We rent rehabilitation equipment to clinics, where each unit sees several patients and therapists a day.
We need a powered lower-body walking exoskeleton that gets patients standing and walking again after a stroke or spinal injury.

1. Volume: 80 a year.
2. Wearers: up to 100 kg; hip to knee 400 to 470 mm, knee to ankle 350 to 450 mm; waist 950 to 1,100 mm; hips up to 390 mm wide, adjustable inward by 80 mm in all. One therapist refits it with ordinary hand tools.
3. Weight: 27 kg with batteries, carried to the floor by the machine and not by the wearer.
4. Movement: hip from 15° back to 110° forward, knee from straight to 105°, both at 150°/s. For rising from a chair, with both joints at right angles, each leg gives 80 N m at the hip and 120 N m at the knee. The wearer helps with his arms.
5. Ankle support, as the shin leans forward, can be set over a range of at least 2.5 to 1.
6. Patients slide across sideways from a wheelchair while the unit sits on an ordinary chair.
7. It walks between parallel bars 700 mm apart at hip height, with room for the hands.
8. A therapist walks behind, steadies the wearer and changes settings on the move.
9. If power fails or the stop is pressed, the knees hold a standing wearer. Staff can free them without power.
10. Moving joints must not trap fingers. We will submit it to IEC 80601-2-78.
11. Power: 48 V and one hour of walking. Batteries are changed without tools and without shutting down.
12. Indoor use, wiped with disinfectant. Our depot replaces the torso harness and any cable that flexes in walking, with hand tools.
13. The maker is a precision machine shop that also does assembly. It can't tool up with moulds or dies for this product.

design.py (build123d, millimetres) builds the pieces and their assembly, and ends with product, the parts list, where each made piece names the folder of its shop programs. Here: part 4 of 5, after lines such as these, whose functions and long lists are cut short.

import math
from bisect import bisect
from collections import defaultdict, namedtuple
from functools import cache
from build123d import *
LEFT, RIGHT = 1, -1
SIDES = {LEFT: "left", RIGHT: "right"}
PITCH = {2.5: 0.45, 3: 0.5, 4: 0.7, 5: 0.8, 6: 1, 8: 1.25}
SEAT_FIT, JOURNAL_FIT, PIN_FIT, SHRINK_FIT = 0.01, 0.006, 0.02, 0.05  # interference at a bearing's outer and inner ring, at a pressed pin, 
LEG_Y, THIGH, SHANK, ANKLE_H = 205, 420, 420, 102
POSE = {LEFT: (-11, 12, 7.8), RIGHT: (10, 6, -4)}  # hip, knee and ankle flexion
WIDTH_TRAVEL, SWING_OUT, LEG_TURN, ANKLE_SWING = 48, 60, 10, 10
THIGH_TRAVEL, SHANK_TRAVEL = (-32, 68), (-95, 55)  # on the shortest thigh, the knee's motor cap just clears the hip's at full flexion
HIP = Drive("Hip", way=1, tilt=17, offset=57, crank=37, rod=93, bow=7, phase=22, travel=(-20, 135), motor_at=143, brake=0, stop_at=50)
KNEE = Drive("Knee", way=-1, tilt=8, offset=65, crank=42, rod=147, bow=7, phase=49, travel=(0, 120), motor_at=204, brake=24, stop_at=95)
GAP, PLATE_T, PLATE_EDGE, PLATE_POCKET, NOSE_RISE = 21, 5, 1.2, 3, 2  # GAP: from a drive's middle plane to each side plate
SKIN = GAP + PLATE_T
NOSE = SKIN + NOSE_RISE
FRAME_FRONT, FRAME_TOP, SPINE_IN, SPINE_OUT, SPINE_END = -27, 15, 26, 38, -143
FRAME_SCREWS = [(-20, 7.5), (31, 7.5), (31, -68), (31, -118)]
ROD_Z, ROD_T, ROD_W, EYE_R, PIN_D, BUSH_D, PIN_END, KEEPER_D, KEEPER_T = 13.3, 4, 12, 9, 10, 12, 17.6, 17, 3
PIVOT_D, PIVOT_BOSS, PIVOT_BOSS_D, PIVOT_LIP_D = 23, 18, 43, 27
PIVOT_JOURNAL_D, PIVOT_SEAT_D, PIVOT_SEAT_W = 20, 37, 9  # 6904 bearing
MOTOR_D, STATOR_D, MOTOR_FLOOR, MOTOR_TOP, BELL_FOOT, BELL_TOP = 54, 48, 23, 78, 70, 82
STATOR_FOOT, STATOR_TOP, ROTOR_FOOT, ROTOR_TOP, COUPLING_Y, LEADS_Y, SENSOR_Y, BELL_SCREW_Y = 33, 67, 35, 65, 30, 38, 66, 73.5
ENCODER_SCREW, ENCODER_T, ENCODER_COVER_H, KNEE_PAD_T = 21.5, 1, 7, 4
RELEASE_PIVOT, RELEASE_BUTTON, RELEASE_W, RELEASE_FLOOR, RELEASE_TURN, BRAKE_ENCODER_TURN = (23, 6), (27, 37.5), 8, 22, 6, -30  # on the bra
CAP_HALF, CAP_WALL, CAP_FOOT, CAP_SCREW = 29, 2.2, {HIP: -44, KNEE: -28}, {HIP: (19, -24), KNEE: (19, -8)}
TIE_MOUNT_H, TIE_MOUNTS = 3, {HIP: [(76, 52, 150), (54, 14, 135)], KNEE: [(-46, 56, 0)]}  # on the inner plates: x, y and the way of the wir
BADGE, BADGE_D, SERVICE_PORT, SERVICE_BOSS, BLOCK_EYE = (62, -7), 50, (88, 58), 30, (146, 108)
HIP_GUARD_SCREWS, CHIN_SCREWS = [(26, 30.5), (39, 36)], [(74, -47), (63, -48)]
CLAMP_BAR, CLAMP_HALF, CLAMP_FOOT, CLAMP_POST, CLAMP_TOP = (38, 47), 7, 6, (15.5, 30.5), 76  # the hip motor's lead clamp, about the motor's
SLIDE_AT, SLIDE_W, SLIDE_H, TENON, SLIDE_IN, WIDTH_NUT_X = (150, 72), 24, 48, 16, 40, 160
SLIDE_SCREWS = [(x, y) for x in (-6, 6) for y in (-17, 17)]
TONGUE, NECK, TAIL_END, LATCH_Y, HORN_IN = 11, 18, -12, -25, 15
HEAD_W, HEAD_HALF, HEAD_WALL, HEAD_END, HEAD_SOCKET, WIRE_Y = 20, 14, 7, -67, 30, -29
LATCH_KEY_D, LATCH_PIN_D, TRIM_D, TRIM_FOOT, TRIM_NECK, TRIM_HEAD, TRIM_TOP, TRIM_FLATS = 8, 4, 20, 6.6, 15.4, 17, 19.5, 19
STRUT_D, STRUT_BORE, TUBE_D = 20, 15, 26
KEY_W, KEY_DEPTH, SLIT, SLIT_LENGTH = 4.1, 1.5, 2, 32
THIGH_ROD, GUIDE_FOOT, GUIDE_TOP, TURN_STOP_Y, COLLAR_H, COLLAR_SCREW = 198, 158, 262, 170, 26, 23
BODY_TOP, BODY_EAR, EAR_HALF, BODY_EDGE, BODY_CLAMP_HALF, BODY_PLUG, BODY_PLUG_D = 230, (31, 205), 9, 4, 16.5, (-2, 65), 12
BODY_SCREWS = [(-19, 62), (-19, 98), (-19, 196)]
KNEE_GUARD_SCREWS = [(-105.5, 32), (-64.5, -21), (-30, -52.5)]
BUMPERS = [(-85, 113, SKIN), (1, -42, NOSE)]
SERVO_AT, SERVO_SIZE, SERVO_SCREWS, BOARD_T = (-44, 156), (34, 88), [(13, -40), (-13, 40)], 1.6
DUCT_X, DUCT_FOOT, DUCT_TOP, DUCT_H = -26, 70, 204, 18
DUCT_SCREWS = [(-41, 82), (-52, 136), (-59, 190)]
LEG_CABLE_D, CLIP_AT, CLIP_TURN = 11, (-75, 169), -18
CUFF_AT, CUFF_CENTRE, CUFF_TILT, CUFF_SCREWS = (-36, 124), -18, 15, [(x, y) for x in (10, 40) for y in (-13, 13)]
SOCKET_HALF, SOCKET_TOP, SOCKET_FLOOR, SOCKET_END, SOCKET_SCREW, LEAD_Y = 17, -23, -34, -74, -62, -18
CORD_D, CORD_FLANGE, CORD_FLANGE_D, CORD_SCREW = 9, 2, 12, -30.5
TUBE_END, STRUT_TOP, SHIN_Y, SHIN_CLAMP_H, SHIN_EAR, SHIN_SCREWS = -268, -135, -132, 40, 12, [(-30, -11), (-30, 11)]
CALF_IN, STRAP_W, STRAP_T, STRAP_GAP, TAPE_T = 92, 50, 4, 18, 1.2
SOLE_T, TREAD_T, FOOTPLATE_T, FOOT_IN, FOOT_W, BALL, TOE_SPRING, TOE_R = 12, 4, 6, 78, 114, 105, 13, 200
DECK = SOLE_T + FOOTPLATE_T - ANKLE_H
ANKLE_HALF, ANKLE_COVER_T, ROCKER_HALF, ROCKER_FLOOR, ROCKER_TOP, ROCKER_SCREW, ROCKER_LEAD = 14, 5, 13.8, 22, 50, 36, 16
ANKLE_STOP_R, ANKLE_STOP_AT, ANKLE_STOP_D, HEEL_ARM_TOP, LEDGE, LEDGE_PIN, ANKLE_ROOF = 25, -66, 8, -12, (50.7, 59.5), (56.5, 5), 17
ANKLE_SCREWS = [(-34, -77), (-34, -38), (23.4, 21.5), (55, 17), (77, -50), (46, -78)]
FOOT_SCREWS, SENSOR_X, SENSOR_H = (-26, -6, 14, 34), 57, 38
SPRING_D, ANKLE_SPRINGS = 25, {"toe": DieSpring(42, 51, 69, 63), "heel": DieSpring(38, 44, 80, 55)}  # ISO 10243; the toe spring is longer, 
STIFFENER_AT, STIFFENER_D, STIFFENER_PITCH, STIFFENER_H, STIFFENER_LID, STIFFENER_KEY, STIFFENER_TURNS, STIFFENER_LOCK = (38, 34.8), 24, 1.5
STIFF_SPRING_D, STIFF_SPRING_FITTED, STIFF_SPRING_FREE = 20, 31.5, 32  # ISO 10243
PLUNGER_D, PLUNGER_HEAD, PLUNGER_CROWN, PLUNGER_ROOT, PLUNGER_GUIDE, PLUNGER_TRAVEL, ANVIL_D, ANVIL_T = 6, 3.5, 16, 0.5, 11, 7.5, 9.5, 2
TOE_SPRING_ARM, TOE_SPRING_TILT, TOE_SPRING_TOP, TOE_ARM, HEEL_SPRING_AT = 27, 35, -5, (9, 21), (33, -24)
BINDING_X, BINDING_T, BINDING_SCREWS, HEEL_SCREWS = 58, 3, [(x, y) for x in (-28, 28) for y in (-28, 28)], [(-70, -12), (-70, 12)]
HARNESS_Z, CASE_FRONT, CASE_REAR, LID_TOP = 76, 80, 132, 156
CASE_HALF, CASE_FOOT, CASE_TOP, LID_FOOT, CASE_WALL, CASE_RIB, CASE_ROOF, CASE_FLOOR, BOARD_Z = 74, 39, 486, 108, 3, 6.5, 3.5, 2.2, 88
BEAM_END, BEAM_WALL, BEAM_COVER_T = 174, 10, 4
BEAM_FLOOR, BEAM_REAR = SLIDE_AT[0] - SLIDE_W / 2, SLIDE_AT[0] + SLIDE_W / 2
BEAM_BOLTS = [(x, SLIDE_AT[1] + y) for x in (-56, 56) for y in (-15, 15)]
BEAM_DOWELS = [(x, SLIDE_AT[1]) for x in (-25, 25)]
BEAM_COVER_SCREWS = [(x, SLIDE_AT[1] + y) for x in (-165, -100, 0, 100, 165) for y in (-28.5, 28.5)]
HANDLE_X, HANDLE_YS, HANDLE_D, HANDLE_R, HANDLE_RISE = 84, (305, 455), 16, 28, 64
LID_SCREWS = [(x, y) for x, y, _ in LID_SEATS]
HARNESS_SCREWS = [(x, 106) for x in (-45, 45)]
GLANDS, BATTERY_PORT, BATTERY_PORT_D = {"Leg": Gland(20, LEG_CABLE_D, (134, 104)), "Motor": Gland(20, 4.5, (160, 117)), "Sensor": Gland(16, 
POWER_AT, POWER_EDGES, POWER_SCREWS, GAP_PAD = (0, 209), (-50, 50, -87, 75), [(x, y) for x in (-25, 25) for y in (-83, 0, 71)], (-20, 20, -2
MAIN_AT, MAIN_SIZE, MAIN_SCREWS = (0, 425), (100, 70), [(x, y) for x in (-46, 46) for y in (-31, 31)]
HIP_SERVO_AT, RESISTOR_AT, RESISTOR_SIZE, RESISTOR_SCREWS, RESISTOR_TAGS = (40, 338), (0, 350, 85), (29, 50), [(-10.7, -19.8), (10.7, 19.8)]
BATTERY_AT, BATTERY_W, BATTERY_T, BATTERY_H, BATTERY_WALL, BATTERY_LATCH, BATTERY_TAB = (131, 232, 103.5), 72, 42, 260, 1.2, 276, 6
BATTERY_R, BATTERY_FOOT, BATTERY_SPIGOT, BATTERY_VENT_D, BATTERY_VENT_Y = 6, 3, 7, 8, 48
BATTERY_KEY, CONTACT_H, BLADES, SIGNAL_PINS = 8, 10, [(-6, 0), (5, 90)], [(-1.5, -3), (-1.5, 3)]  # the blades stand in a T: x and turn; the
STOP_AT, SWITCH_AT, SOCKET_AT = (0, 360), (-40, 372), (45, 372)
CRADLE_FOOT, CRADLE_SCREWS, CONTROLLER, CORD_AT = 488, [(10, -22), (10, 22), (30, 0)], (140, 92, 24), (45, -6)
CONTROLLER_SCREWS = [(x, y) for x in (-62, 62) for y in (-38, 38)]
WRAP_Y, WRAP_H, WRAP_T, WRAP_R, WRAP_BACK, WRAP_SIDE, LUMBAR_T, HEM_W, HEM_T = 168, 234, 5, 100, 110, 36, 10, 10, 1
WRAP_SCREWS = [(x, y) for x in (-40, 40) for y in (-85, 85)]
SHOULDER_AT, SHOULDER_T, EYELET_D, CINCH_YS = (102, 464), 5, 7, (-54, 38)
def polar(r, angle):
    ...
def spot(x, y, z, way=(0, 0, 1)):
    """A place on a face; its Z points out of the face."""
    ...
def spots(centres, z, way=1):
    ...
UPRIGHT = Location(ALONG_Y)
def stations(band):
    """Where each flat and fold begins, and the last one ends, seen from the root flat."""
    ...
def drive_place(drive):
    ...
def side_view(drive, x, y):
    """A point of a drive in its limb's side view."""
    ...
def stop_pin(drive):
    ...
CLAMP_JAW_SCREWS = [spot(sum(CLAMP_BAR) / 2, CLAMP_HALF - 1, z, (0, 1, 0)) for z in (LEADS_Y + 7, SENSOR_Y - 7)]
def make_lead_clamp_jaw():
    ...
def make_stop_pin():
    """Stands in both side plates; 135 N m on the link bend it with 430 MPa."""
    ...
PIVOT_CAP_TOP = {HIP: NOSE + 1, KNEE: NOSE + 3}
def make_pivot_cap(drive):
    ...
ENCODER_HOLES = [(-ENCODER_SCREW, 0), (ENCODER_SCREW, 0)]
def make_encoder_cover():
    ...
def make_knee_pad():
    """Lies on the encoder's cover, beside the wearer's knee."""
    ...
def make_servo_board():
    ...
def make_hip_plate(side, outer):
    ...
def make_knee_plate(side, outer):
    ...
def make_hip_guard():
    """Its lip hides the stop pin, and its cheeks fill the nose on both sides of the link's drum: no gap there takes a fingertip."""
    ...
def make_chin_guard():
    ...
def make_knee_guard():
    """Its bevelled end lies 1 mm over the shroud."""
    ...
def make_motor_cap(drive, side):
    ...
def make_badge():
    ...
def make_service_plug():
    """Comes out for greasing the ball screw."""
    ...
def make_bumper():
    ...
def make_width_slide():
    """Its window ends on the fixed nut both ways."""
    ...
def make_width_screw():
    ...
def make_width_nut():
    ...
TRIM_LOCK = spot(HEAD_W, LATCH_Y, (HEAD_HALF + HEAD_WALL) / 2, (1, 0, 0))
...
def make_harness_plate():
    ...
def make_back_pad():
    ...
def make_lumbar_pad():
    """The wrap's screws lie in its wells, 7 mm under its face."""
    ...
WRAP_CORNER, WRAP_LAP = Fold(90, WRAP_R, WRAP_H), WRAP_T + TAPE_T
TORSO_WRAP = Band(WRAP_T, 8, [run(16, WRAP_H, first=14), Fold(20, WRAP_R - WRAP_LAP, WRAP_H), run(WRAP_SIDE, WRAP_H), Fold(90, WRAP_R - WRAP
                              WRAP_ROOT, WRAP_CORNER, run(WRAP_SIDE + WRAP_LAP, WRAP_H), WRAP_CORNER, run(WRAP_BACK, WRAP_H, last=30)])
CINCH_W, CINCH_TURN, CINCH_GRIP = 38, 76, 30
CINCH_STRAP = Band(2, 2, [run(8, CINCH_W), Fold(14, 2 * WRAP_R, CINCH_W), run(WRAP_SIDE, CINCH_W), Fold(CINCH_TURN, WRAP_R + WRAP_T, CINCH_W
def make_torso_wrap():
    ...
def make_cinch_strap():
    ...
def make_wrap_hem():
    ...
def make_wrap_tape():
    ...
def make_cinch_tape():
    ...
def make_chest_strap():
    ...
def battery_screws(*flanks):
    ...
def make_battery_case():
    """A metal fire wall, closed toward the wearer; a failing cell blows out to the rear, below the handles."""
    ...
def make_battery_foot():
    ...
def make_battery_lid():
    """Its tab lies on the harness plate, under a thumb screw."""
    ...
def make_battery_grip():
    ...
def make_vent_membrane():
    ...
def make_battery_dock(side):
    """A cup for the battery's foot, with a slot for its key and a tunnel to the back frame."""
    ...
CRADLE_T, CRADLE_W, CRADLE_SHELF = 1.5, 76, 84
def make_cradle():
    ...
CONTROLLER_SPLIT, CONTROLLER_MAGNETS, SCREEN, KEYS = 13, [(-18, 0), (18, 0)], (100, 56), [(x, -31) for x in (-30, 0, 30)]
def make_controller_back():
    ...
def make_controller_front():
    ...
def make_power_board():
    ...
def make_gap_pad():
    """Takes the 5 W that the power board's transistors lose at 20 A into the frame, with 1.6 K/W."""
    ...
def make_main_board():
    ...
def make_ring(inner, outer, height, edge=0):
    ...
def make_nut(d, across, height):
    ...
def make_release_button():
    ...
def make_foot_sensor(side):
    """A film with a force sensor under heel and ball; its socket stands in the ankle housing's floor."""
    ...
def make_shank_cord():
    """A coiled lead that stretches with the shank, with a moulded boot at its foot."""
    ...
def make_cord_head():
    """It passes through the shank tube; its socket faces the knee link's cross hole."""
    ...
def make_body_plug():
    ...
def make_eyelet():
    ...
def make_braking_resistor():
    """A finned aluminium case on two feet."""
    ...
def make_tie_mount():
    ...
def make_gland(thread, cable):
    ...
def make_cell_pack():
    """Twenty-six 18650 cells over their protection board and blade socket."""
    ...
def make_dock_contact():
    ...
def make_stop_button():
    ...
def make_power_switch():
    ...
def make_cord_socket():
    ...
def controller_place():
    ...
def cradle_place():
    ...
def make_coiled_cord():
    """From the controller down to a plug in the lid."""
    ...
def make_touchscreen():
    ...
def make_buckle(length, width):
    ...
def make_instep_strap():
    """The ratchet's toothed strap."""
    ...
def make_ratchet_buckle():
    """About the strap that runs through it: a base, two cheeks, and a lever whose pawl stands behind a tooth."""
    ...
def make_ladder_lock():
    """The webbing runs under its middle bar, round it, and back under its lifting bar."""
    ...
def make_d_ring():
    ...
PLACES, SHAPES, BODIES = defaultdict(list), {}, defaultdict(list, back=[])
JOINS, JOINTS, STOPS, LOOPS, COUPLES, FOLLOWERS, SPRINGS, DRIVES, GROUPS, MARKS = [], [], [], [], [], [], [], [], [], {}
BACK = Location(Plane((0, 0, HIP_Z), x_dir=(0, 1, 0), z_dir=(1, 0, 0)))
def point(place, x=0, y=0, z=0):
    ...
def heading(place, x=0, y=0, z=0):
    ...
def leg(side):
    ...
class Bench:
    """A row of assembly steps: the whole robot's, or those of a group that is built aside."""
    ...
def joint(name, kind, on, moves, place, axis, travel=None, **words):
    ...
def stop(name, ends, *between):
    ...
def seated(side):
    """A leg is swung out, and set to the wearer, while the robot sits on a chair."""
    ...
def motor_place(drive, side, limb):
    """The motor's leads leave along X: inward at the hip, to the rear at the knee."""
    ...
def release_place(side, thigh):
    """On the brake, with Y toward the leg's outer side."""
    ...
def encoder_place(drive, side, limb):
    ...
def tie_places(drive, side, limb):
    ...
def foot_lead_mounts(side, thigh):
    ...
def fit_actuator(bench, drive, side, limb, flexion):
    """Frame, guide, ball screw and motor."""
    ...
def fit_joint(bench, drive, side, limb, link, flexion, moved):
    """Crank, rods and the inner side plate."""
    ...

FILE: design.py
def fit_shank_tube(bench, side, shank, link):
    """The cord goes up the bonded tube, and comes out the same way once its set screw is slack; a draw wire later takes its other end down the strut."""
    name = SIDES[side]
    MARKS[name, "shank tube"] = bench.put("Shank tube", make_shank_tube(), shank * UPRIGHT, way=heading(shank, y=-1), body=f"{name} shank", join=(link, "glue"))
    bench.screws("Dog", 6, 10, shank, [spot(-20.2, SOCKET_SCREW, 0, (-1, 0, 0))], f"{name} shank")
    cord = MARKS[name, "cord"] = bench.copy("Shank cord", make_shank_cord(), shank * UPRIGHT * Pos(0, 0, ROCKER_LEAD - SHANK), f"{name} strut")
    head = MARKS[name, "cord head"] = bench.copy("Cord head", make_cord_head(), shank * UPRIGHT * Pos(0, 0, SOCKET_FLOOR), f"{name} shank")
    bench.step([cord, head], heading(shank, y=-1), -TUBE_END)
    SPRINGS.append({"copy": cord, "from": [f"{name} strut", point(shank, y=ROCKER_LEAD - SHANK)], "to": [f"{name} shank", point(shank, y=SOCKET_FLOOR - CORD_FLANGE)]})  # a coiled lead, which bears no load
    bench.screws("Soft set", 4, 12, shank * spot(CORD_D / 2 + 11.9, CORD_SCREW, 0, (1, 0, 0)), body=f"{name} shank")


def fit_plate(bench, drive, side, limb, moved, outer):
    tag, flank, word = f"{SIDES[side]} {drive.name.lower()}", side if outer else -side, "outer" if outer else "inner"
    group = Bench(bench.body, f"{tag} {word} plate")
    plate = MARKS[tag, word] = group.put(f"{tag.capitalize()} {word} plate", (make_hip_plate if drive is HIP else make_knee_plate)(side, outer), limb)
    ring = group.bearing("Pivot bearing", (PIVOT_JOURNAL_D, 25.5, PIVOT_SEAT_D, PIVOT_SEAT_W), limb * spot(0, 0, flank * PIVOT_BOSS, (0, 0, flank)), moved, heading(limb, z=-flank), plate)
    if drive is KNEE and not outer:
        MARKS[tag, "lead ties"] = [group.put("Tie mount", make_tie_mount(), place, join=(plate, "glue")) for place in foot_lead_mounts(side, limb)]
    bench.take(group, heading(limb, z=flank), 40)
    if not outer:  # the outer bearing slides on and is clamped by the pivot cap, so that its plate lifts off for service
        JOINS.append([ring, MARKS[tag, "shaft"], "press"])
        bench.put("Stop pin", make_stop_pin(), limb * Pos(*stop_pin(drive)), way=heading(limb, z=side))
    bench.screws("Sunk", 3, 10, limb, spots([stop_pin(drive)], flank * NOSE, flank))
    bench.screws("Sunk", 4, 12, limb, spots([side_view(drive, *p) for p in FRAME_SCREWS], flank * SKIN, flank))
    return plate


def close_joint(bench, drive, side, limb, link, moved, guard_screws):
    """The outer side plate, and the caps on pivot, encoder and motor."""
    tag, here, sensor = f"{SIDES[side]} {drive.name.lower()}", limb * drive_place(drive), encoder_place(drive, side, limb)
    plate = fit_plate(bench, drive, side, limb, moved, outer=True)
    for flank in SIDES:
        bench.screws("Tapping", 2.2, 9.5, limb, spots(guard_screws, flank * (SKIN - 2), flank))
    end = link * spot(0, 0, 0, (0, 0, side))
    bench.put(f"{drive.name} pivot cap", make_pivot_cap(drive), end, body=moved)
    bench.screws("Sunk", 5, 12, end * Pos(0, 0, PIVOT_CAP_TOP[drive]), body=moved)
    cover = bench.put("Encoder cover", make_encoder_cover(), sensor)
    bench.screws("Sunk", 3, 12, sensor, spots(ENCODER_HOLES, ENCODER_COVER_H))
    if drive is KNEE:
        bench.put("Knee pad", make_knee_pad(), sensor * Pos(0, 0, ENCODER_COVER_H), join=(cover, "glue"))
    else:
        motor = motor_place(drive, side, limb)
        MARKS[tag, "jaw"] = bench.put("Lead clamp jaw", make_lead_clamp_jaw(), motor, way=heading(motor, y=1), travel=15)
        bench.screws("Tapping", 2.9, 13, motor, CLAMP_JAW_SCREWS)
    MARKS[tag, "cap"] = bench.put(f"{tag.capitalize()} motor cap", make_motor_cap(drive, side), here, way=heading(here, y=1), travel=150)
    for flank in SIDES:
        bench.screws("Sunk", 3, 8, here, spots([CAP_SCREW[drive]], flank * CAP_HALF, flank))
    if drive.brake:
        bench.put("Release button", make_release_button(), release_place(side, limb) * spot(0, *RELEASE_BUTTON, (0, 1, 0)), travel=20, body=f"{tag} release")
    return plate


def build_hip(side):
    name, at = SIDES[side], leg(side)
    bench, moved = Bench(f"{name} hip mount", f"{name} hip drive"), f"{name} hip link"
    out, inward = heading(at.hip, z=side), heading(at.hip, z=-side)
    fit_actuator(bench, HIP, side, at.hip, POSE[side][0])
    fit_joint(bench, HIP, side, at.hip, at.link, POSE[side][0], moved)
    bench.put("Hip guard", make_hip_guard(), at.hip, way=heading(at.hip * drive_place(HIP), x=-1))
    MARKS[f"{name} hip", "guard"] = bench.put("Chin guard", make_chin_guard(), at.hip, way=out)
    plate = close_joint(bench, HIP, side, at.hip, at.link, moved, HIP_GUARD_SCREWS + CHIN_SCREWS)
    bench.put("Badge", make_badge(), at.hip * spot(*BADGE, side * (SKIN - 0.6), (0, 0, side)), join=(plate, "glue"))
    bench.put("Service plug", make_service_plug(), at.hip * spot(*SERVICE_PORT, side * NOSE, (0, 0, side)))
    axle = at.hip * spot(*SLIDE_AT, side * (TENON - SKIN), (0, 0, side))
    arm = Bench(bench.body, f"{name} width slide")
    slide = arm.put("Width slide", make_width_slide(), BACK * Pos(0, SLIDE_AT[1], SLIDE_AT[0]) * Rot(0, 0, 90 * (1 + side)))
    nut = arm.put("Width nut", make_width_nut(), BACK * Pos(-side * WIDTH_NUT_X, SLIDE_AT[1], SLIDE_AT[0]), body="back", way=[1, 0, 0])
    screw = arm.put("Width screw", make_width_screw(), axle, travel=110, body=f"{name} width screw")
    bench.take(arm, inward)
    bench.screws("Cap", 4, 40, at.hip * Pos(*SLIDE_AT), spots(SLIDE_SCREWS, side * (SKIN - 4.5), side))
    joint(f"{name} width", "slide", "back", bench.body, axle, (0, 0, 1), (0, WIDTH_TRAVEL))
    joint(f"{name} width screw", "hinge", bench.body, f"{name} width screw", axle, (0, 0, 1), (0, 360 * WIDTH_TRAVEL / PITCH[8]))
    COUPLES.append({"follows": f"{name} width", "drive": f"{name} width screw", "ratio": PITCH[8] / 360, "between": [nut, screw]})
    stop(f"{name} width", (0, WIDTH_TRAVEL), slide, nut)
    return bench


def build_thigh_slide(side):
    name, at = SIDES[side], leg(side)
    bench, latch_body = Bench(f"{name} thigh slide", f"{name} thigh slide"), f"{name} latch"
    face = at.head * Rot(0, 90 * (1 - side), 0)
    latch = face * Pos(0, LATCH_Y)
    head = MARKS[name, "head"] = bench.put("Slide head", make_slide_head(), face)
    # The rod slides to the socket's floor on retaining compound, and is turned by hand until the spring pin finds its hole
    MARKS[name, "rod"] = bench.put("Thigh rod", make_thigh_rod(), at.thigh * UPRIGHT, way=heading(at.head, y=-1), join=(head, "glue"))
    bench.put("Rod pin", make_ring(0, 5 + PIN_FIT, 28, 0.5), face * Pos(0, HEAD_END + HEAD_SOCKET / 2, -HEAD_HALF), join=(head, "press"))
    MARKS[name, "guide"] = bench.put("Cable guide", make_cable_guide(), at.head * Location(Plane((-HEAD_W, WIRE_Y, 0), x_dir=(-1, 0, 0), z_dir=(0, side, 0))), way=heading(at.head, x=-1), join=(head, "glue"))
    gauge = bench.put("Length gauge", make_length_gauge(), at.head * Pos(HEAD_W, WIRE_Y), way=heading(at.head, x=1), join=(head, "glue"))
    bench.put("Gauge sleeve", make_ring(WIRE_D, 9, 68, 1.5), at.head * Pos(HEAD_W, WIRE_Y + 5) * Pos(*LENGTH_GAUGE[-1]) * UPRIGHT, way=heading(at.head, y=-1), travel=80, join=(gauge, "glue"))
    peg = bench.put("Latch stop", make_ring(0, LATCH_PIN_D, 16, 0.4), latch * latch_stop(side) * Pos(0, 0, -6), join=(head, "press"))

    handle, pawl_body, hub = Bench(latch_body, f"{name} latch lever"), f"{name} trigger", at.head * Pos(0, LATCH_Y)
    inward, level, (x, y, z) = heading(latch, z=-1), LEVER_TAIL - 0.1 - TRIGGER_T, TRIGGER_SPRING_AT
    lever = handle.put(f"{name.title()} latch lever", make_latch_lever(side), hub)
    spring = handle.put("Trigger spring", make_ring(TRIGGER_SPRING_D - 0.8, TRIGGER_SPRING_D, TRIGGER_SPRING_FITTED), hub * spot(x, y, side * z, (1, 0, 0)), travel=30)
    SPRINGS.append({"copy": spring, "from": [latch_body, point(hub, x, y, side * z)], "to": [pawl_body, point(hub, x + TRIGGER_SPRING_FITTED, y, side * z)]})
    pawl = handle.put("Latch trigger", make_latch_trigger(), hub * Pos(*TRIGGER_AT, side * (level + TRIGGER_T / 2) - TRIGGER_T / 2), way=inward, body=pawl_body)
    handle.put("Trigger post", make_trigger_post(), latch * Pos(*TRIGGER_AT, level), way=inward)
    handle.screws("Sunk", 3, 8, latch, spots([TRIGGER_AT], LEVER_TOP))
    lock = Bench(latch_body, f"{name} latch")
    key = lock.put("Latch key", make_latch_key(), latch)
    trim = lock.put("Trim bush", make_trim_bush(), latch, body=bench.body)
    washer = lock.put("Wave washer", make_ring(8.4, 16, 0.5), latch * Pos(0, 0, TRIM_TOP + 0.01), body=bench.body)
    lock.put("Lever pin", make_ring(0, LEVER_PIN_D, 16, 0.3), hub * spot(-8, 0, side * LEVER_PIN_Z, (1, 0, 0)), join=(key, "press"))
    lock.take(handle, heading(latch, z=1), 30)
    lock.put("Latch nut", make_nut(LATCH_KEY_D, 13, 5), latch * Pos(0, 0, LEVER_SEAT))
    bench.take(lock, heading(latch, z=1))
    bench.screws("Soft set", 4, 10, face * TRIM_LOCK)
    joint(f"{name} swing-out", "hinge", f"{name} hip link", bench.body, at.head, (-side, 0, 0), (0, SWING_OUT), after=seated(side) | {f"{name} latch": LATCH_TURN})
    joint(f"{name} latch", "hinge", bench.body, latch_body, latch, (0, 0, side), (0, LATCH_TURN), holds_by=[washer, lever], after={pawl_body: TRIGGER_TURN})
    joint(pawl_body, "hinge", latch_body, pawl_body, hub * Pos(*TRIGGER_AT, side * z), (0, 0, -1), (0, TRIGGER_TURN))
    stop(f"{name} latch", (0, LATCH_TURN), lever, peg)
    stop(pawl_body, (0, TRIGGER_TURN), pawl, lever)
    stop(f"{name} swing-out", [0], trim, MARKS[f"{name} hip", "tines"][0])
    stop(f"{name} swing-out", [SWING_OUT], head, MARKS[f"{name} hip", "link"])
    return bench


def flipped(place, y, way):
    """A ring on a leg's tube, upright or upside down."""
    return place * Pos(0, y) * UPRIGHT * Rot(90 * (1 - way), 0, 0)


def fit_ear_bolt(bench, ear, side, body=None):
    bench.screws("Cap", 6, 25, ear, spots([(0, 0)], side * EAR_HALF, side), body)
    bench.put("Ear nut", make_nut(6, 10, 5.2), ear * spot(0, 0, -side * EAR_HALF, (0, 0, -side)), body=body)


def build_knee(side):
    name, at = SIDES[side], leg(side)
    bench, moved, tag = Bench(f"{name} thigh", f"{name} knee drive"), f"{name} shank", f"{name} knee"
    out, down = heading(at.thigh, z=side), heading(at.shank, y=-1)
    fit_actuator(bench, KNEE, side, at.thigh, POSE[side][1])
    mount = at.thigh * drive_place(KNEE) * spot(FRAME_FRONT, FRAME_TOP / 2, 0, (-1, 0, 0)) * Rot(0, 0, 90)
    MARKS[tag, "frame tie"] = bench.put("Tie mount", make_tie_mount(), mount, join=(MARKS[tag, "frame"], "glue"))
    fit_joint(bench, KNEE, side, at.thigh, at.shank, POSE[side][1], moved)
    body = MARKS[name, "body"] = bench.put("Thigh body", make_thigh_body(), at.thigh, way=out)
    bench.screws("Sunk", 4, 12, at.thigh, spots(BODY_SCREWS, -side * SKIN, -side))
    servo = at.thigh * spot(*SERVO_AT, -side * PIVOT_BOSS, (0, 0, side)) * Rot(0, 0, 90 * (1 - side))
    MARKS[tag, "servo"] = bench.put("Servo board", make_servo_board(), servo)
    bench.screws("Button", 3, 6, servo, spots(SERVO_SCREWS, BOARD_T))
    MARKS[tag, "guard"] = bench.put("Knee guard", make_knee_guard(), at.thigh, way=out)
    close_joint(bench, KNEE, side, at.thigh, at.shank, moved, KNEE_GUARD_SCREWS)
    bench.screws("Sunk", 4, 12, at.thigh, spots(BODY_SCREWS, side * SKIN, side))
    bumpers = [at.thigh * spot(x, y, side * z, (0, 0, side)) for x, y, z in BUMPERS]
    bench.put("Bumper", make_bumper(), *bumpers)
    bench.screws("Button", 3, 8, Location(), [place * Pos(0, 0, 4) for place in bumpers])
    bench.put("Body plug", make_body_plug(), at.thigh * spot(*BODY_PLUG, side * GAP, (0, 0, side)), join=(body, "press"))
    clip = at.thigh * CLIP_PLACE * spot(0, 0, side * SKIN, (0, 0, side))
    MARKS[name, "clip"] = bench.put("Cable clip", make_cable_clip(), clip)
    bench.screws("Sunk", 3, 10, clip, spots(CLIP_SCREWS, 5))

    guide_body = f"{name} guide tube"
    tube = MARKS[name, "guide tube"] = bench.put("Guide tube", make_guide_tube(), at.thigh * UPRIGHT, travel=90, body=guide_body)
    dog = bench.screws("Dog", 6, 10, at.thigh, [spot(20.2, TURN_STOP_Y, 0, (1, 0, 0))])
    fit_ear_bolt(bench, at.thigh * Pos(*BODY_EAR), side)
    bench.put("Collar", make_collar(), flipped(at.thigh, THIGH_KEY, -1), way=heading(at.thigh, y=1), body=guide_body)
    joint(f"{name} thigh length", "slide", f"{name} thigh slide", guide_body, at.thigh * Pos(0, THIGH_KEY), (0, -1, 0), THIGH_TRAVEL, holds_by=[tube, MARKS[name, "rod"]], after=seated(side))
    joint(f"{name} leg rotation", "hinge", guide_body, bench.body, at.thigh * Pos(0, BODY_EAR[1]), (0, side, 0), (-LEG_TURN, LEG_TURN), holds_by=[body, tube], after=seated(side))
    stop(f"{name} leg rotation", (-LEG_TURN, LEG_TURN), dog, tube)

    bench.put("Shin clamp", make_shin_clamp(), flipped(at.shank, SHIN_Y, side), way=down, travel=170, body=moved, join=(MARKS[name, "shank tube"], "clamp"))
    bench.put("Collar", make_collar(), flipped(at.shank, SHANK_KEY, 1), way=down, body=moved)
    return bench


def fit_ankle_cover(bench, foot, flank, body=None):
    cover = bench.put(f"{SIDES[flank].title()} ankle cover", make_ankle_cover(flank), foot, way=heading(foot, z=flank), body=body)
    bench.screws("Sunk", 3, 10, foot, spots(ANKLE_SCREWS, flank * (ANKLE_HALF + ANKLE_COVER_T), flank), body)
    return cover


def fit_stiffener(bench, name, place, anvil):
    cartridge, plunger_body = Bench(f"{name} stiffness screw", f"{name} stiffness screw"), f"{name} plunger"
    plunger = cartridge.put("Stiffness plunger", make_stiffness_plunger(), place, body=plunger_body)
    spring = cartridge.put("Stiffness spring", make_ring(STIFF_SPRING_D / 2, STIFF_SPRING_D, STIFF_SPRING_FITTED), place * Pos(0, 0, PLUNGER_SEAT))
    screw = MARKS[name, "stiffener"] = cartridge.put("Stiffness screw", make_stiffness_screw(), place)
    keeper = cartridge.screws("Cap", 4, 6, place * Pos(0, 0, PLUNGER_TOP), body=plunger_body)
    bench.take(cartridge, heading(place, z=1), 50)
    SPRINGS.append({"copy": spring, "from": [cartridge.body, point(place, z=-STIFFENER_LID)], "to": [plunger_body, point(place, z=PLUNGER_SEAT)]})
    joint(plunger_body, "slide", cartridge.body, plunger_body, place * Pos(0, 0, GUIDE_END), (0, 0, 1), (0, PLUNGER_TRAVEL))
    stop(plunger_body, [0], keeper, screw)
    stop(plunger_body, [PLUNGER_TRAVEL], plunger, screw)
    FOLLOWERS.append({"joint": plunger_body, "between": [plunger, anvil], "toward": -1})

def build_foot(side):
    name, at = SIDES[side], leg(side)
    bench, strut_body = Bench(f"{name} foot", f"{name} foot"), f"{name} strut"
    under = at.foot * Location(Plane((0, DECK - FOOTPLATE_T, -side * FOOT_IN), x_dir=(-1, 0, 0), z_dir=(0, 1, 0)))
    deck, down, out = under * Pos(0, 0, FOOTPLATE_T), heading(under, z=-1), heading(at.foot, z=side)
    plate = MARKS[name, "footplate"] = bench.put(f"{name.title()} footplate", make_footplate(side), under)
    MARKS[name, "housing"] = bench.put("Ankle housing", make_ankle_housing(), at.foot, way=heading(under, z=1))
    bench.screws("Sunk", 6, 16, under, spots([(-x, side * FOOT_IN) for x in FOOT_SCREWS], 0, -1))
    MARKS[name, "sensor"] = bench.put(f"{name.title()} foot sensor", make_foot_sensor(side), under, way=down, join=(plate, "glue"))
    midsole = bench.put(f"{name.title()} midsole", make_midsole(side), under * Pos(0, 0, TREAD_T - SOLE_T), way=down, join=(plate, "glue"))
    bench.put(f"{name.title()} sole", make_sole(side), under * Pos(0, 0, -SOLE_T), way=down, join=(midsole, "glue"))

    bench.put("Ledge pin", make_ring(0, 6, 35, 0.6), at.foot * Pos(*LEDGE_PIN, -17.5), way=out, join=(MARKS[name, "housing"], "press"))  # hands the ledge's 2 kN to both covers
    MARKS[name, "inner cover"] = fit_ankle_cover(bench, at.foot, -side)
    bench.put("Ankle pin", make_ring(0, PIN_D, 35, 0.6), at.foot * Pos(0, 0, -17.5), way=out)
    lower, knob_body, knob_place = Bench(strut_body, f"{name} strut"), f"{name} ankle knob", at.rocker * TOE_SPRING_AXES * UPRIGHT
    rocker = MARKS[name, "rocker"] = lower.put(f"{name.title()} rocker", make_rocker(side), at.rocker)
    lower.put("Ankle bush", make_ring(PIN_D + 0.04, BUSH_D + 0.03, 25, 0.3), at.rocker * Pos(0, 0, -12.5), join=(rocker, "press"))
    anvil = lower.put("Rocker anvil", make_ring(0, ANVIL_D, ANVIL_T, 0.2), at.rocker * ANVIL * Pos(0, 0, -ANVIL_T / 2), join=(rocker, "glue"))
    MARKS[name, "strut"] = lower.put("Shank strut", make_shank_strut(), at.shank * UPRIGHT, join=(rocker, "press"))
    lower.screws("Dog", 6, 10, at.rocker, [spot(-17.2, ROCKER_SCREW, 0, (-1, 0, 0))])
    # Tipped forward, the rocker goes in with the heel spring at its free length; tipped back, without stop pin and knob, it lets the toe spring in
    for word, top, body in (("heel", Pos(*HEEL_SPRING_AT), strut_body), ("toe", TOE_SPRING_AXES * Pos(0, TOE_SPRING_TOP), knob_body)):
        a, b = Vector(point(at.foot * top, y=-ANKLE_SPRINGS[word].fitted)), Vector(point(at.rocker * top))
        fitter = Bench(bench.body, f"{name} toe spring") if word == "toe" else lower
        spring = fitter.put(f"{name.title()} {word} spring", make_ring(12.5, SPRING_D, round((b - a).length, 1)), Location(Plane(a, z_dir=b - a)), way=down, body=bench.body)
        if fitter is not lower:
            fitter.put("Spring seat", make_spring_seat(), knob_place * Pos(0, 0, TOE_SPRING_TOP), body=body)
        bench.take(fitter, out)
        SPRINGS.append({"copy": spring, "from": [bench.body, list(a)], "to": [body, list(b)]})
    pin = bench.put("Ankle stop pin", make_ring(0, ANKLE_STOP_D, 35, 0.6), at.foot * Pos(*polar(ANKLE_STOP_R, ANKLE_STOP_AT), -17.5), way=out)
    knob = bench.put("Ankle knob", make_ankle_knob(), knob_place, body=knob_body)
    lock = bench.screws("Soft set", 4, 6, at.rocker * KNOB_LOCK, body=strut_body)
    joint(knob_body, "screw", strut_body, knob_body, knob_place, (0, 0, 1), (-360 * KNOB_TURNS, 360 * KNOB_TURNS), pitch=PITCH[8], holds_by=[lock, knob])
    fit_stiffener(bench, name, at.foot * STIFFENER, anvil)

    binding = deck * Pos(BINDING_X, 0) * Rot(0, 0, -90) * Pos(-BINDING_BASE / 2, 0)
    sewn = Bench(bench.body, f"{name} binding")
    wings = sewn.put("Binding", make_binding(), binding)
    inner_wing = stations(BINDING)[-2] if side == LEFT else stations(BINDING)[1] * Rot(0, 0, 180)
    instep = binding * inner_wing * Pos(0, 0, -INSTEP_T)
    closure = [sewn.copy("Instep strap", make_instep_strap(), instep), sewn.copy("Ratchet buckle", make_ratchet_buckle(), instep * stations(INSTEP_STRAP)[2])]
    sewn.step(closure, heading(deck, z=1), 40)
    JOINS.extend([half, wings, "sew"] for half in closure)  # the strap to the inner wing, the ratchet to the outer
    bench.take(sewn, heading(deck, z=1), 20)
    bench.screws("Flange", 4, 8, deck * Pos(BINDING_X, 0), spots(BINDING_SCREWS, BINDING_T))
    bench.put("Heel stop", make_heel_stop(), deck)
    bench.screws("Cap", 4, 12, deck, spots(HEEL_SCREWS, 6))
    joint(f"{name} shank length", "slide", f"{name} shank", strut_body, at.shank * Pos(0, SHANK_KEY), (0, -1, 0), SHANK_TRAVEL, holds_by=[MARKS[name, "shank tube"], MARKS[name, "strut"]], after=seated(side))
    swing = (-ANKLE_SWING - POSE[side][2], ANKLE_SWING - POSE[side][2])
    joint(f"{name} ankle", "hinge", strut_body, bench.body, at.foot, (0, 0, -1), swing, after=seated(side))
    stop(f"{name} ankle", swing[:1], rocker, pin)
    stop(f"{name} ankle", swing[1:], rocker, MARKS[name, "housing"])
    return bench


def fit_leg(robot, side):
    name, at = SIDES[side], leg(side)
    down = heading(at.thigh, y=-1)
    robot.take(build_thigh_slide(side), down)
    robot.put("Knuckle pin", make_ring(0, PIN_D, 2 * HEAD_W, 0.6), at.head * spot(-HEAD_W, 0, 0, (1, 0, 0)), way=heading(at.head, x=-1), body=f"{name} thigh slide", join=(MARKS[name, "head"], "press"))

    def lock(place, y, body, slide, travel, bar):
        collar = place * Pos(0, y)
        stop(slide, travel, robot.screws("Dog", 6, 12, collar, [spot(KEY_DEPTH - 12.2 - STRUT_D / 2, 0, 0, (-1, 0, 0))], body), bar)
        fit_ear_bolt(robot, collar * Pos(COLLAR_SCREW, 0), side, body)

    robot.take(build_knee(side), down, 170)
    lock(at.thigh, THIGH_KEY, f"{name} guide tube", f"{name} thigh length", THIGH_TRAVEL, MARKS[name, "rod"])
    duct = at.thigh * Pos(0, 0, side * SKIN)
    MARKS[name, "duct"] = robot.put(f"{name.title()} cable duct", make_cable_duct(side), duct, way=heading(duct, z=side), body=f"{name} thigh")
    robot.screws("Button", 3, 8, duct, spots(DUCT_SCREWS, 3 * side, side), f"{name} thigh")
    robot.take(build_foot(side), heading(at.shank, y=-1), 260)
    lock(at.shank, SHANK_KEY, f"{name} shank", f"{name} shank length", SHANK_TRAVEL, MARKS[name, "strut"])
    robot.screws("Soft set", 4, 6, at.rocker * rocker_lead(side) * spot(0, ROCKER_LEAD, side * (CORD_D / 2 + 5.9), (0, 0, side)), body=f"{name} strut")
    fit_ankle_cover(robot, at.foot, side, f"{name} foot")
    keeper = robot.screws("Soft set", 4, 6, at.foot * spot(STIFFENER_AT[0], STIFFENER_LOCK, side * (STIFFENER_D / 2 + 6), (0, 0, side)), body=f"{name} foot")
    joint(f"{name} ankle stiffness", "screw", f"{name} foot", f"{name} stiffness screw", at.foot * STIFFENER, (0, 0, 1), (-360 * STIFFENER_TURNS, 0), pitch=STIFFENER_PITCH, holds_by=[keeper, MARKS[name, "stiffener"]])
    stop(f"{name} ankle stiffness", [-360 * STIFFENER_TURNS], MARKS[name, "stiffener"], MARKS[name, "housing"])

    def tapes(bench, strap, start, flank, radius, way):
        for k, word in enumerate(("loop", "hook")):
            bench.put(f"{strap.split()[0]} {word} tape", make_lap_tape(flank, radius + STRAP_T + k * TAPE_T), start * Pos(0, 0, -(k + 1) * TAPE_T), way=way, join=(strap, "sew"))

    cuff, band = Bench(f"{name} thigh", f"{name} thigh cuff"), bracket_band(side)
    foot = at.thigh * Location(Plane((*CUFF_AT, -side * SKIN), x_dir=(0, 1, 0), z_dir=(0, 0, -side)))
    ring = foot * stations(band)[2] * Pos(BRACKET_RISE, 0, BRACKET_T) * Rot(0, 0, 90 * side) * Pos(-CUFF_FLANK / 2, 0)
    bracket = cuff.put(f"{name.title()} cuff bracket", make_cuff_bracket(side), foot)
    strap = cuff.put("Thigh strap", make_thigh_strap(), ring)
    tapes(cuff, strap, ring * stations(THIGH_STRAP)[0], CUFF_FLANK, CUFF_R, heading(ring, y=-side))
    cuff.put("Cuff spacer", make_ring(4.2, SPACER_D, STRAP_T), *(ring * Pos(*p) for p in CUFF_RIVETS), travel=20)  # the rivets are set on metal, not on the leather
    shell = cuff.put("Thigh cuff", make_thigh_cuff(), ring * Pos(0, 0, STRAP_T), way=heading(ring, y=-side), join=(strap, "glue"))
    cuff.rivets("Cuff rivet", BRACKET_T + STRAP_T + CUFF_T, ring * Pos(0, 0, STRAP_T + CUFF_T), CUFF_RIVETS, shell, bracket)
    cuff.put("Thigh pad", make_thigh_pad(), ring * Pos(0, 0, STRAP_T + CUFF_T), travel=20, join=(shell, "glue"))
    robot.take(cuff, heading(foot, z=1), 10)
    robot.screws("Button", 5, 10, foot, spots(CUFF_SCREWS, BRACKET_T), cuff.body)

    shin = Bench(f"{name} shank", f"{name} shin cuff")
    arm = at.shank * Location(Plane((SHIN_ROOT, SHIN_Y, side * SHIN_EAR), x_dir=(-1, 0, 0), z_dir=(0, 0, side)))
    front = arm * Location(Plane((SHIN_FRONT, 0, -SHIN_REACH), x_dir=(0, 0, -1), z_dir=(-1, 0, 0)))
    shell = shin.put("Shin shell", make_shin_shell(), front)
    inside = front * Pos(0, 0, SHIN_SHELL.thickness)
    shin.rivets("Bracket rivet", 8, inside, SHIN_RIVETS, shell, shin.put("Shin bracket", make_shin_bracket(), arm, way=heading(front, z=-1)))
    for k in SIDES:
        level = Pos(0, k * (STRAP_W + STRAP_GAP) / 2)
        place = front * level * Pos(SHIN_FLAT, 0, -STRAP_T) * Rot(0, 0, 180) * stations(SHIN_STRAP)[2].inverse()
        strap = shin.put("Shin strap", make_shin_strap(), place, way=heading(front, y=k), join=(shell, "glue"))
        tapes(shin, strap, place * stations(SHIN_STRAP)[0], SHIN_FLAT, SHIN_R, heading(front, y=k))
        shin.rivets("Shin rivet", 6, inside * level, SHIN_RIVETS, shell)
    shin.put("Shin pad", make_shin_pad(), inside, join=(shell, "glue"))
    robot.take(shin, heading(arm, x=1), 30)
    robot.screws("Button", 6, 35, arm, SHIN_BRACKET_SCREWS, shin.body)


def gland_place(side, word):
    return BACK * spot(-side * CASE_HALF, *GLANDS[word].at, (-side, 0, 0))


def fit_glands(robot):
    """They and their locknuts are split, and close round looms whose plugs have passed the bare holes; a hip or a leg comes off the same way."""
    for side, name in SIDES.items():
        for word, gland in GLANDS.items():
            MARKS[name, word] = robot.put(f"{word} gland", make_gland(gland.thread, gland.cable), gland_place(side, word), travel=20)
            robot.put(f"Gland nut M{gland.thread}", make_nut(gland.thread, gland.thread + 4, 5), gland_place(side, word) * spot(0, 0, -CASE_WALL, (0, 0, -1)), travel=10)


def battery_place(side):
    return BACK * Pos(-side * BATTERY_AT[0], *BATTERY_AT[1:])


def fit_back_unit(robot):
    forward = heading(BACK, z=-1)
    frame = robot.put("Back frame", make_back_frame(), BACK)
    robot.put("Harness plate", make_harness_plate(), BACK, way=forward)
    robot.screws("Button", 6, 16, BACK, spots(HARNESS_SCREWS, HARNESS_Z, -1))
    robot.put("Handle", make_handle(), *(BACK * Pos(s * HANDLE_X, 0, CASE_REAR) for s in SIDES))
    robot.screws("Button", 6, 70, BACK, spots(HANDLE_FEET, HARNESS_Z, -1))
    robot.put("Gap pad", make_gap_pad(), BACK * Pos(*POWER_AT, CASE_FRONT + CASE_FLOOR), join=(frame, "glue"))
    for name, shape, at, screws in [("Power board", make_power_board(), POWER_AT, POWER_SCREWS), ("Main board", make_main_board(), MAIN_AT, MAIN_SCREWS),
                                    *(("Servo board", make_servo_board(), (-s * HIP_SERVO_AT[0], HIP_SERVO_AT[1]), SERVO_SCREWS) for s in SIDES)]:
        robot.put(name, shape, BACK * Pos(*at, BOARD_Z))
        robot.screws("Button", 3, 6, BACK * Pos(*at, BOARD_Z), spots(screws, BOARD_T))
    robot.put("Braking resistor", make_braking_resistor(), BACK * Pos(*RESISTOR_AT))
    robot.screws("Button", 3, 6, BACK * Pos(*RESISTOR_AT), spots(RESISTOR_SCREWS, 2.5))
    for side, name in SIDES.items():
        place = battery_place(side)
        dock = robot.put(f"{name.title()} battery dock", make_battery_dock(side), place, way=heading(BACK, z=1))
        robot.screws("Tapping", 2.9, 13, BACK, spots([(-side * (BATTERY_AT[0] + x), BATTERY_AT[1] + y) for x, y in DOCK_SCREWS], HARNESS_Z, -1))
        MARKS[name, "contact"] = robot.put("Dock contact", make_dock_contact(), place, way=[0, 0, 1], join=(dock, "glue"))
    robot.put("Beam dowel", make_ring(0, 5, 16, 0.5), *(BACK * Pos(*p, CASE_REAR - 11) for p in BEAM_DOWELS), join=(frame, "press"))
    robot.put("Pelvic beam", make_pelvic_beam(), BACK)
    robot.screws("Sunk", 6, 16, BACK, spots(BEAM_BOLTS, BEAM_FLOOR - 0.2))
    for side in SIDES:
        robot.take(build_hip(side), heading(BACK, z=1), 220)
    robot.put("Beam cover", make_beam_cover(), BACK * Pos(0, 0, BEAM_REAR))
    robot.screws("Button", 4, 12, BACK, spots(BEAM_COVER_SCREWS, BEAM_REAR + BEAM_COVER_T))


def close_back_unit(robot):
    rearward = heading(BACK, z=1)
    lid = Bench("back", "back lid")
    lid.put("Back lid", make_back_lid(), BACK)
    for name, shape, at, d in (("Stop button", make_stop_button(), STOP_AT, 16), ("Power switch", make_power_switch(), SWITCH_AT, 16), ("Cord socket", make_cord_socket(), SOCKET_AT, 12)):
        lid.put(name, shape, BACK * Pos(*at, LID_TOP))
        lid.put(f"Panel nut M{d}", make_nut(d, d + 3, 3), BACK * spot(*at, LID_TOP - 2.5, (0, 0, -1)))
    robot.take(lid, rearward)
    robot.screws("Button", 3, 10, BACK, spots(LID_SCREWS, CASE_REAR + 4))
    cradle = robot.put("Cradle", make_cradle(), BACK * cradle_place())
    robot.screws("Button", 4, 6, BACK * cradle_place(), spots(CRADLE_SCREWS, CRADLE_T))

    held, place = Bench("back", "controller"), BACK * controller_place()
    held.put("Controller front", make_controller_front(), place)
    held.put("Touchscreen", make_touchscreen(), place, way=heading(place, z=-1))
    rear = held.put("Controller back", make_controller_back(), place, way=heading(place, z=-1))
    held.screws("Tapping", 2.9, 13, place, spots(CONTROLLER_SCREWS, 7, -1))
    magnets = held.put("Cradle magnet", make_ring(0, 12, 3, 0.2), *(place * Pos(*p) for p in CONTROLLER_MAGNETS), way=heading(place, z=-1), join=(rear, "glue"))
    JOINS.extend([magnet, cradle, "magnet"] for magnet in magnets)
    robot.take(held, heading(place, z=1))
    robot.put("Coiled cord", make_coiled_cord(), BACK, join=("Cord socket-1", "press"), in_place="threaded")  # its plugs latch in this socket and in the touchscreen

    for side, name in SIDES.items():
        battery, place = Bench("back", f"{name} battery"), battery_place(side)
        case = battery.put("Battery case", make_battery_case(), place)
        battery.put("Battery foot", make_battery_foot(), place, way=[0, 0, -1], join=(case, "glue"))
        battery.put("Vent membrane", make_vent_membrane(), place * Pos(0, BATTERY_VENT_Y, BATTERY_T / 2), join=(case, "glue"))
        battery.put("Battery grip", make_battery_grip(), place * Pos(0, 0, BATTERY_T / 2), join=(case, "glue"))
        battery.put("Cell pack", make_cell_pack(), place, way=[0, 0, 1], travel=BATTERY_H)
        battery.put("Battery lid", make_battery_lid(), place, way=[0, 0, 1])
        for flank in SIDES:
            battery.screws("Tapping", 2.2, 9.5, place, battery_screws(flank))
        robot.take(battery, [0, 0, 1], 340)
        robot.screws("Thumb", 4, 10, place * Pos(0, BATTERY_LATCH, CASE_FRONT + BATTERY_TAB - BATTERY_AT[2]))


def fit_harness(robot):
    """Wrap and straps are sewn first, and screwed on through their eyelets."""
    forward = heading(BACK, z=-1)

    def hang(sewn, cloths, screws):
        for cloth, place in zip(cloths, spots(screws, HARNESS_Z, -1)):
            sewn.put("Eyelet", make_eyelet(), BACK * place, travel=10, join=(cloth, "crimp"))
        robot.take(sewn, forward, 20)
        robot.screws("Flange", 4, 10, BACK, spots(screws, HARNESS_Z - WRAP_T - 1, -1))

    robot.put("Back pad", make_back_pad(), BACK * Pos(0, 0, HARNESS_Z - 12), way=forward, join=("Harness plate-1", "glue"))  # on self-adhesive hook-and-loop tape
    sewn, wrap_place = Bench("back", "torso wrap"), BACK * spot(-WRAP_BACK / 2, WRAP_Y, HARNESS_Z, (0, 0, -1)) * Pos(WRAP_BACK, 0) * Rot(0, 0, 180)
    wrap = sewn.put("Torso wrap", make_torso_wrap(), wrap_place)  # faced with loop velour, which the hook tapes grip
    sewn.put("Wrap hook tape", make_wrap_tape(), wrap_place * stations(TORSO_WRAP)[-2] * Pos(WRAP_BACK / 2, 0, WRAP_T), way=[0, 0, 1], travel=WRAP_H, join=(wrap, "sew"))
    sewn.put("Lumbar pad", make_lumbar_pad(), BACK * Pos(0, WRAP_Y, HARNESS_Z - WRAP_T - LUMBAR_T), way=forward, join=(wrap, "glue"))  # laminated, being too thick to stitch
    for flank in (stations(TORSO_WRAP)[TORSO_WRAP.root + 2] * Pos(WRAP_LAP, 0), stations(TORSO_WRAP)[TORSO_WRAP.root - 1] * Rot(0, 0, 180)):
        outward = heading(wrap_place * flank, z=-1)
        sewn.put("Wrap hem", make_wrap_hem(), *(wrap_place * flank * Pos(0, k * (WRAP_H - HEM_W) / 2, -HEM_T) for k in (-1, 0, 1)), way=outward, travel=8, join=(wrap, "sew"))
        for y in CINCH_YS:  # sewn on at its rear end only, drawn tight by its ring, and pressed down on its tape
            place = Pos(0, 0, y) * wrap_place * flank * Pos(0, 0, -CINCH_STRAP.thickness)
            cinch = Bench("back", f"cinch strap {len(PLACES['Cinch strap']) + 1}")
            strap = cinch.put("Cinch strap", make_cinch_strap(), place, join=(wrap, "sew"))
            tape = place * Pos(WRAP_SIDE, -CINCH_W / 2, WRAP_R + WRAP_T + CINCH_STRAP.thickness) * UPRIGHT
            cinch.put("Cinch hook tape", make_cinch_tape(), tape, way=heading(place, z=1), travel=8, join=(strap, "sew"))
            sewn.take(cinch, outward, 8)
            sewn.put("D-ring", make_d_ring(), place * stations(CINCH_STRAP)[-1] * Pos(-8, 0) * Rot(180, 0, 0), join=(strap, "sew"))
    hang(sewn, [wrap] * len(WRAP_SCREWS), [(x, WRAP_Y + y) for x, y in WRAP_SCREWS])
    straps = []
    for side, name in SIDES.items():
        sewn, place, at = Bench("back", f"{name} shoulder strap"), BACK * shoulder_place(side) * SHOULDER_PAD_AT, stations(shoulder_band(side))
        shoulder = sewn.put(f"{name.title()} shoulder strap", make_shoulder_strap(side), place)
        lock, webbing = sewn.copy("Ladder buckle", make_ladder_lock(), place * at[2] * Rot(180, 0, 0)), sewn.copy("Shoulder webbing", make_shoulder_webbing(), BACK * shoulder_place(side))
        sewn.step([lock, webbing], heading(BACK, y=1, z=1), 30)
        JOINS.append([lock, shoulder, "sew"])
        middle = place * at[4] * Pos(50, 0) * Rot(180, 0, 0) * Pos(0, -side * SHOULDER_AT[0]) * Rot(0, 0, 90 * side)
        straps.append(sewn.put("Chest strap", make_chest_strap(), middle * Pos(10, 0), join=(shoulder, "sew")))
        hang(sewn, [webbing, webbing, shoulder], shoulder_screws(side))
    buckle = robot.put("Chest buckle", make_buckle(46, 26), middle * Pos(0, 0, 2))
    JOINS.extend([buckle, strap, "sew"] for strap in straps)  # a half is sewn to each strap, and the two snap together


def build_robot():
    robot = Bench("back")
    fit_back_unit(robot)
    for side in SIDES:
        fit_leg(robot, side)
    fit_glands(robot)
    close_back_unit(robot)
    fit_harness(robot)
    return GROUPS + robot.steps


def copies(name):
    return [place * SHAPES[name] for place in PLACES[name]]


# ---------------------------------------------------------------- wiring

BUS_WIRES = [("+5V", "red"), ("CANH", "yellow"), ("CANL", "green"), ("GND", "black")]
PHASE_WIRES = [("W", "blue"), ("V", "yellow"), ("U", "red")]
FOOT_WIRES = [("+3V3", "red"), ("HEEL", "white"), ("TOE", "grey")]
PACK, HEAVY, PHASE, LIGHT, FINE = "AWG12 silicone", "AWG16 silicone", "AWG20 silicone", "AWG26 PTFE", "AWG30 PTFE"


def spi_wires(select):
    return [("+3V3", "red"), ("GND", "black"), ("SCK", "yellow"), ("MISO", "green"), ("MOSI", "blue"), (select, "white")]


def wires(start, end, nets, size, amps, first=1):
    return [[net, f"{start}.{first + k}", f"{end}.{k + 1}", f"{size} {colour}", amps] for k, (net, colour) in enumerate(nets)]


def socket(board, number, **words):
    return {"board": board, "ref": f"J{number}", **words}


def terminal(copy, by, place, **words):
    """Wires that leave along the place's Z and lie side by side along its X."""
    return {"on": copy, "by": by, "at": point(place), "out": heading(place, z=1), "row": heading(place, x=1), **words}


def hold(place, **words):
    return {"at": point(place), "along": heading(place, z=1), **words}


def ties(drive, side, limb):
    mounts = zip(MARKS[f"{SIDES[side]} {drive.name.lower()}", "ties"], tie_places(drive, side, limb))
    return [hold(place * Pos(0, 0, TIE_MOUNT_H + 1.7) * UPRIGHT, tie=mount) for mount, place in mounts]


def gland_hold(side, word):
    gland = MARKS[SIDES[side], word]
    return hold(gland_place(side, word) * Pos(0, 0, 7), by=gland, after=gland)


def lead(name, after, start, end, length, way, nets, size, amps, cover="twisted"):
    return {"name": name, "after": after, "ends": {"a": start, "b": end}, "runs": [{"via": ["a", length, *way, "b"], "cover": cover}], "wires": wires("a", "b", nets, size, amps)}


def back_wiring():
    power, main, last = "Power board-1", "Main board-1", "Beam cover-1"
    behind = lambda at, depth: BACK * spot(*at, LID_TOP - depth, (0, 0, -1))
    yield lead("Main board link", last, socket(power, 11), socket(main, 1), 135, [point(BACK, 0, 300, 108), point(BACK, -6, 376, 108)],
               BUS_WIRES + [("ENABLE", "blue"), ("VSENSE", "white"), ("RAILSENSE", "grey"), ("PERMIT", "violet"), ("ARMSENSE", "orange"), ("STOPSENSE", "brown")]
               + [("PACK0", "pink"), ("PACK1", "pink"), ("NTC0", "white"), ("NTC1", "grey")], LIGHT, 0.8, "sleeve")
    yield lead("Stop lead", last, socket(power, 12), terminal("Stop button-1", "solder", behind(STOP_AT, 24), pitch=3), 205, [point(BACK, -14, 215, 118), point(BACK, 8, 335, 118)],
               [("STOP1", "orange"), ("STOP2", "brown"), ("VIN", "violet"), ("COIL", "grey")], "AWG24 PTFE", 0.04)
    yield lead("Switch lead", last, socket(power, 13), terminal("Power switch-1", "solder", behind(SWITCH_AT, 20), pitch=5), 180, [point(BACK, -12, 255, 124), point(BACK, -18, 350, 124)],
               [("KEY", "red"), ("VIN", "violet")], "AWG24 PTFE", 0.3)
    yield lead("Controller lead", last, socket(main, 2), terminal("Cord socket-1", "solder", behind(SOCKET_AT, 16), pitch=2), 115, [point(BACK, 28, 420, 118), point(BACK, 48, 405, 120)],
               [("+5V", "red"), ("PADH", "yellow"), ("PADL", "green"), ("GND", "black")], LIGHT, 0.4)
    yield lead("Resistor lead", last, socket(power, 14, keyed="gender"), terminal("Braking resistor-1", "solder", BACK * Pos(*RESISTOR_AT) * spot(0, RESISTOR_TAGS, 8, (0, -1, 0)), pitch=8), 75,
               [point(BACK, 10, 294, 124)], [("DUMP", "blue"), ("BURN", "red")], HEAVY, 3)
    aerial = {"a": terminal(main, "U.FL", BACK * Pos(*MAIN_AT, BOARD_Z) * Pos(-20.5, 24.5, 5), exit=heading(BACK, y=1)), "b": {"by": "open", "at": point(BACK, -20.5, 476, 142), "out": heading(BACK, z=-1)}}  # the radio's whip, under the nylon lid
    yield {"name": "Aerial", "after": last, "ends": aerial, "holds": {"wall": hold(BACK * Pos(-20.5, CASE_TOP - CASE_ROOF - 0.7, 112), by="tape", on="Back frame-1")},
           "runs": [["a", 41, "wall", 32, "b"]], "cables": [{"kind": "coax", "d": 1.13, "from": "a", "to": "b", "amps": 0.05}]}
    for k, (side, name) in enumerate(SIDES.items()):
        servo, at = f"Servo board-{k + 1}", lambda x, y, z: point(BACK, -side * x, y, z)
        tags = lambda drop, pitch: terminal(MARKS[name, "contact"], "solder", battery_place(side) * spot(4 * side, -CONTACT_H - drop, 0, (side, 0, 0)) * Rot(0, 0, 90), pitch=pitch)
        yield lead(f"{name.title()} battery lead", last, socket(power, 1 + k, keyed="side"), tags(8, 5), 145, [at(40, 228, 136), at(56, 217, 112), at(74, 214, BATTERY_AT[2])],
                   [("GND", "black"), (f"BAT{k}", "red")], PACK, 20, "bonded")
        yield lead(f"{name.title()} pack sense", last, socket(power, 15 + k, keyed="side"), tags(2, 2), 110, [at(52, 236, 108), at(74, 221, BATTERY_AT[2])], [(f"NTC{k}", "white"), ("GND", "black")], LIGHT, 0.01)
        yield lead(f"{name.title()} hip supply", last, socket(power, 3 + k, keyed="length"), socket(servo, 1), 110, [at(36, 302, 134)], [("GND", "black"), (f"OUT{3 + k}>+48V", "red")], HEAVY, 5)
        yield lead(f"{name.title()} hip bus", last, socket(power, 7 + k, keyed="length"), socket(servo, 3), 80, [at(26, 290, 112)], BUS_WIRES, LIGHT, 0.2)


def motor_leads(drive, side, limb, rise=0):
    return motor_place(drive, side, limb) * spot(STATOR_D / 2, 0, LEADS_Y + rise, (1, 0, 0))


def thermistor_wires(end, first):
    return [[net, f"feedback.{7 + k}", f"{end}.{first + k}", f"{FINE} grey", 0.01] for k, net in enumerate(("NTC", "GND"))]

def hip_wiring(side, servo):
    """Phases and sensors arch apart from the back unit to the motor cap, with slack for the hip's width, and are clamped at both ends of the arch; each encoder has a screened cable."""
    name, hip, late = SIDES[side], leg(side).hip, {"after": "Beam cover-1"}
    tag, motor, at = f"{name} hip", motor_place(HIP, side, hip), lambda x, y, z: point(BACK, -side * x, y, z)
    clamp = lambda z: hold(motor * spot(sum(CLAMP_BAR) / 2, 0, z, (-1, 0, 0)), by=MARKS[tag, "jaw"], after=MARKS[tag, "jaw"])
    ends = {"phases": socket(servo, 2, **late), "motor": terminal(MARKS[tag, "stator"], "lead", motor_leads(HIP, side, hip, -1), pitch=1.9)}
    runs = [{"via": ["phases", 255, at(58, 345, 124), at(60, 260, 126), at(48, 180, 124), "gland"], "cover": "twisted"}, {"via": ["gland", 140, at(118, 160, 152), at(140, 157, 148), "clamp"], "cover": "sleeve"},
            ["clamp", 20, "motor"]]
    yield {"name": f"{tag.capitalize()} motor lead", "after": MARKS[tag, "joint encoder"], "ends": ends, "holds": {"gland": gland_hold(side, "Motor"), "clamp": clamp(LEADS_Y)}, "runs": runs,
           "wires": wires("phases", "motor", PHASE_WIRES, PHASE, 5.5)}

    ends = {"feedback": socket(servo, 4, **late), "angle": socket(servo, 5, **late), "encoder": socket(MARKS[tag, "motor encoder"], 1), "joint": socket(MARKS[tag, "joint encoder"], 1),
            "winding": terminal(MARKS[tag, "stator"], "lead", motor_leads(HIP, side, hip, 2.6), pitch=0.9)}
    holds = {"fan": hold(BACK * spot(-side * 50, 246, 112, (0, -1, 0))), "gland": gland_hold(side, "Sensor"), "clamp": clamp(SENSOR_Y), **dict(zip(("upper", "lower"), ties(HIP, side, hip)))}
    runs = [["feedback", 75 if side == LEFT else 80, "fan"], ["angle", 65 if side == LEFT else 70, "fan"], ["fan", 90, at(44, 205, 112), "gland"], {"via": ["gland", 145, at(116, 187, 154), at(140, 183, 154), "clamp"], "cover": "sleeve"},
            ["clamp", 42, "winding"], ["clamp", 42, point(motor, 29.5, 0, BELL_TOP), "encoder"], ["clamp", 165, point(motor, 31, 0, 54), point(motor, 36, 5, 44), point(motor, 41, 14, 28), "upper", 46, "lower", 46, "joint"]]
    cables = [{"kind": "6x0.05 screened twisted-pair robot cable", "d": 2.8, "from": start, "to": end, "cores": [[net, str(k + 1), str(k + 1), colour, 0.02] for k, (net, colour) in enumerate(spi_wires(select))]}
              for start, end, select in (("feedback", "encoder", "CSM>CS"), ("angle", "joint", "CSJ>CS"))]  # the screen's drain is crimped in with the ground core at the servo board
    yield {"name": f"{tag.capitalize()} sensor loom", "after": MARKS[tag, "joint encoder"], "ends": ends, "holds": holds, "runs": runs, "wires": thermistor_wires("winding", 1), "cables": cables}


def leg_cable(side, outlet):
    """Over the hip's nose, through the wire guide, down the thigh and up again into the duct; for a longer thigh, cable is drawn from the loop through the clip."""
    name, at, gland = SIDES[side], leg(side), gland_place(side, "Leg")
    servo, level, hung = MARKS[f"{name} knee", "servo"], side * (SKIN + LEG_CABLE_D / 2), f"@{name} knee drive"
    ends = {"supply": socket("Power board-1", outlet, keyed="length", after=hung), "bus": socket("Power board-1", outlet + 4, keyed="length", after=hung),
            "top": hold(gland * Pos(0, 0, -16), by="strip"), "end": hold(at.thigh * spot(DUCT_X, DUCT_FOOT + 36, level, (0, 1, 0)), by="strip", body=f"{name} thigh"),
            "power": socket(servo, 1), "data": socket(servo, 3)}
    holds = {"gland": gland_hold(side, "Leg"),
             "clip": hold(at.thigh * CLIP_PLACE * spot(0, 0, side * (SKIN + CLIP_RISE), (0, -1, 0)), by=MARKS[name, "clip"], after=MARKS[name, "clip"]),
             "duct": hold(at.thigh * spot(DUCT_X, DUCT_FOOT + 9, level, (0, 1, 0)), by=MARKS[name, "duct"], after=MARKS[name, "duct"])}
    arch = [point(at.hip, x, y, side * z) for x, y, z in ((78, 112, -58), (20, 72, -30), (-45, 42, -8), (-62, -25, 6))] + [point(at.head, -HEAD_W - 30, WIRE_Y, side * 13)]
    bight = [point(at.thigh, x, y, side * (SKIN + 16)) for x, y in ((-120, 60), (-128, 2), (-80, -30), (-34, 10))]
    window = point(at.thigh, -37, 168, side * SKIN)
    runs = [["supply", 54, "top"], ["bus", 60, "top"], ["top", 23, "gland", 600, *arch, "clip", 390, *bight, "duct", 27, "end"], ["end", 105, window, "power"], ["end", 140, window, "data"]]
    supply = [("GND", "black"), (f"OUT{outlet}", "red")]
    cores = [[net, str(k + 1), str(k + 1), colour + " 1.0 mm2" * (k < 2), 5 if k < 2 else 0.2] for k, (net, colour) in enumerate(supply + BUS_WIRES)]
    tails = (wires("top", "supply", supply, "1.0 mm2 flex", 5) + wires("end", "power", [supply[0], (f"OUT{outlet}>+48V", "red")], "1.0 mm2 flex", 5)
             + wires("top", "bus", BUS_WIRES, "0.14 mm2", 0.2, 3) + wires("end", "data", BUS_WIRES, "0.14 mm2", 0.2, 3)
             + [["CANL>TERM", "end.5", "data.5", "0.14 mm2 green", 0.03]])  # the knees are the bus's two ends: a second tail, spliced to CANL, puts the board's 120 ohm across it
    return {"name": f"{name.title()} leg cable", "after": servo, "ends": ends, "holds": holds, "runs": runs, "wires": tails,
            "cables": [{"kind": "6x0.14 twisted-pair robot cable", "d": LEG_CABLE_D, "from": "top", "to": "end", "cores": cores}]}
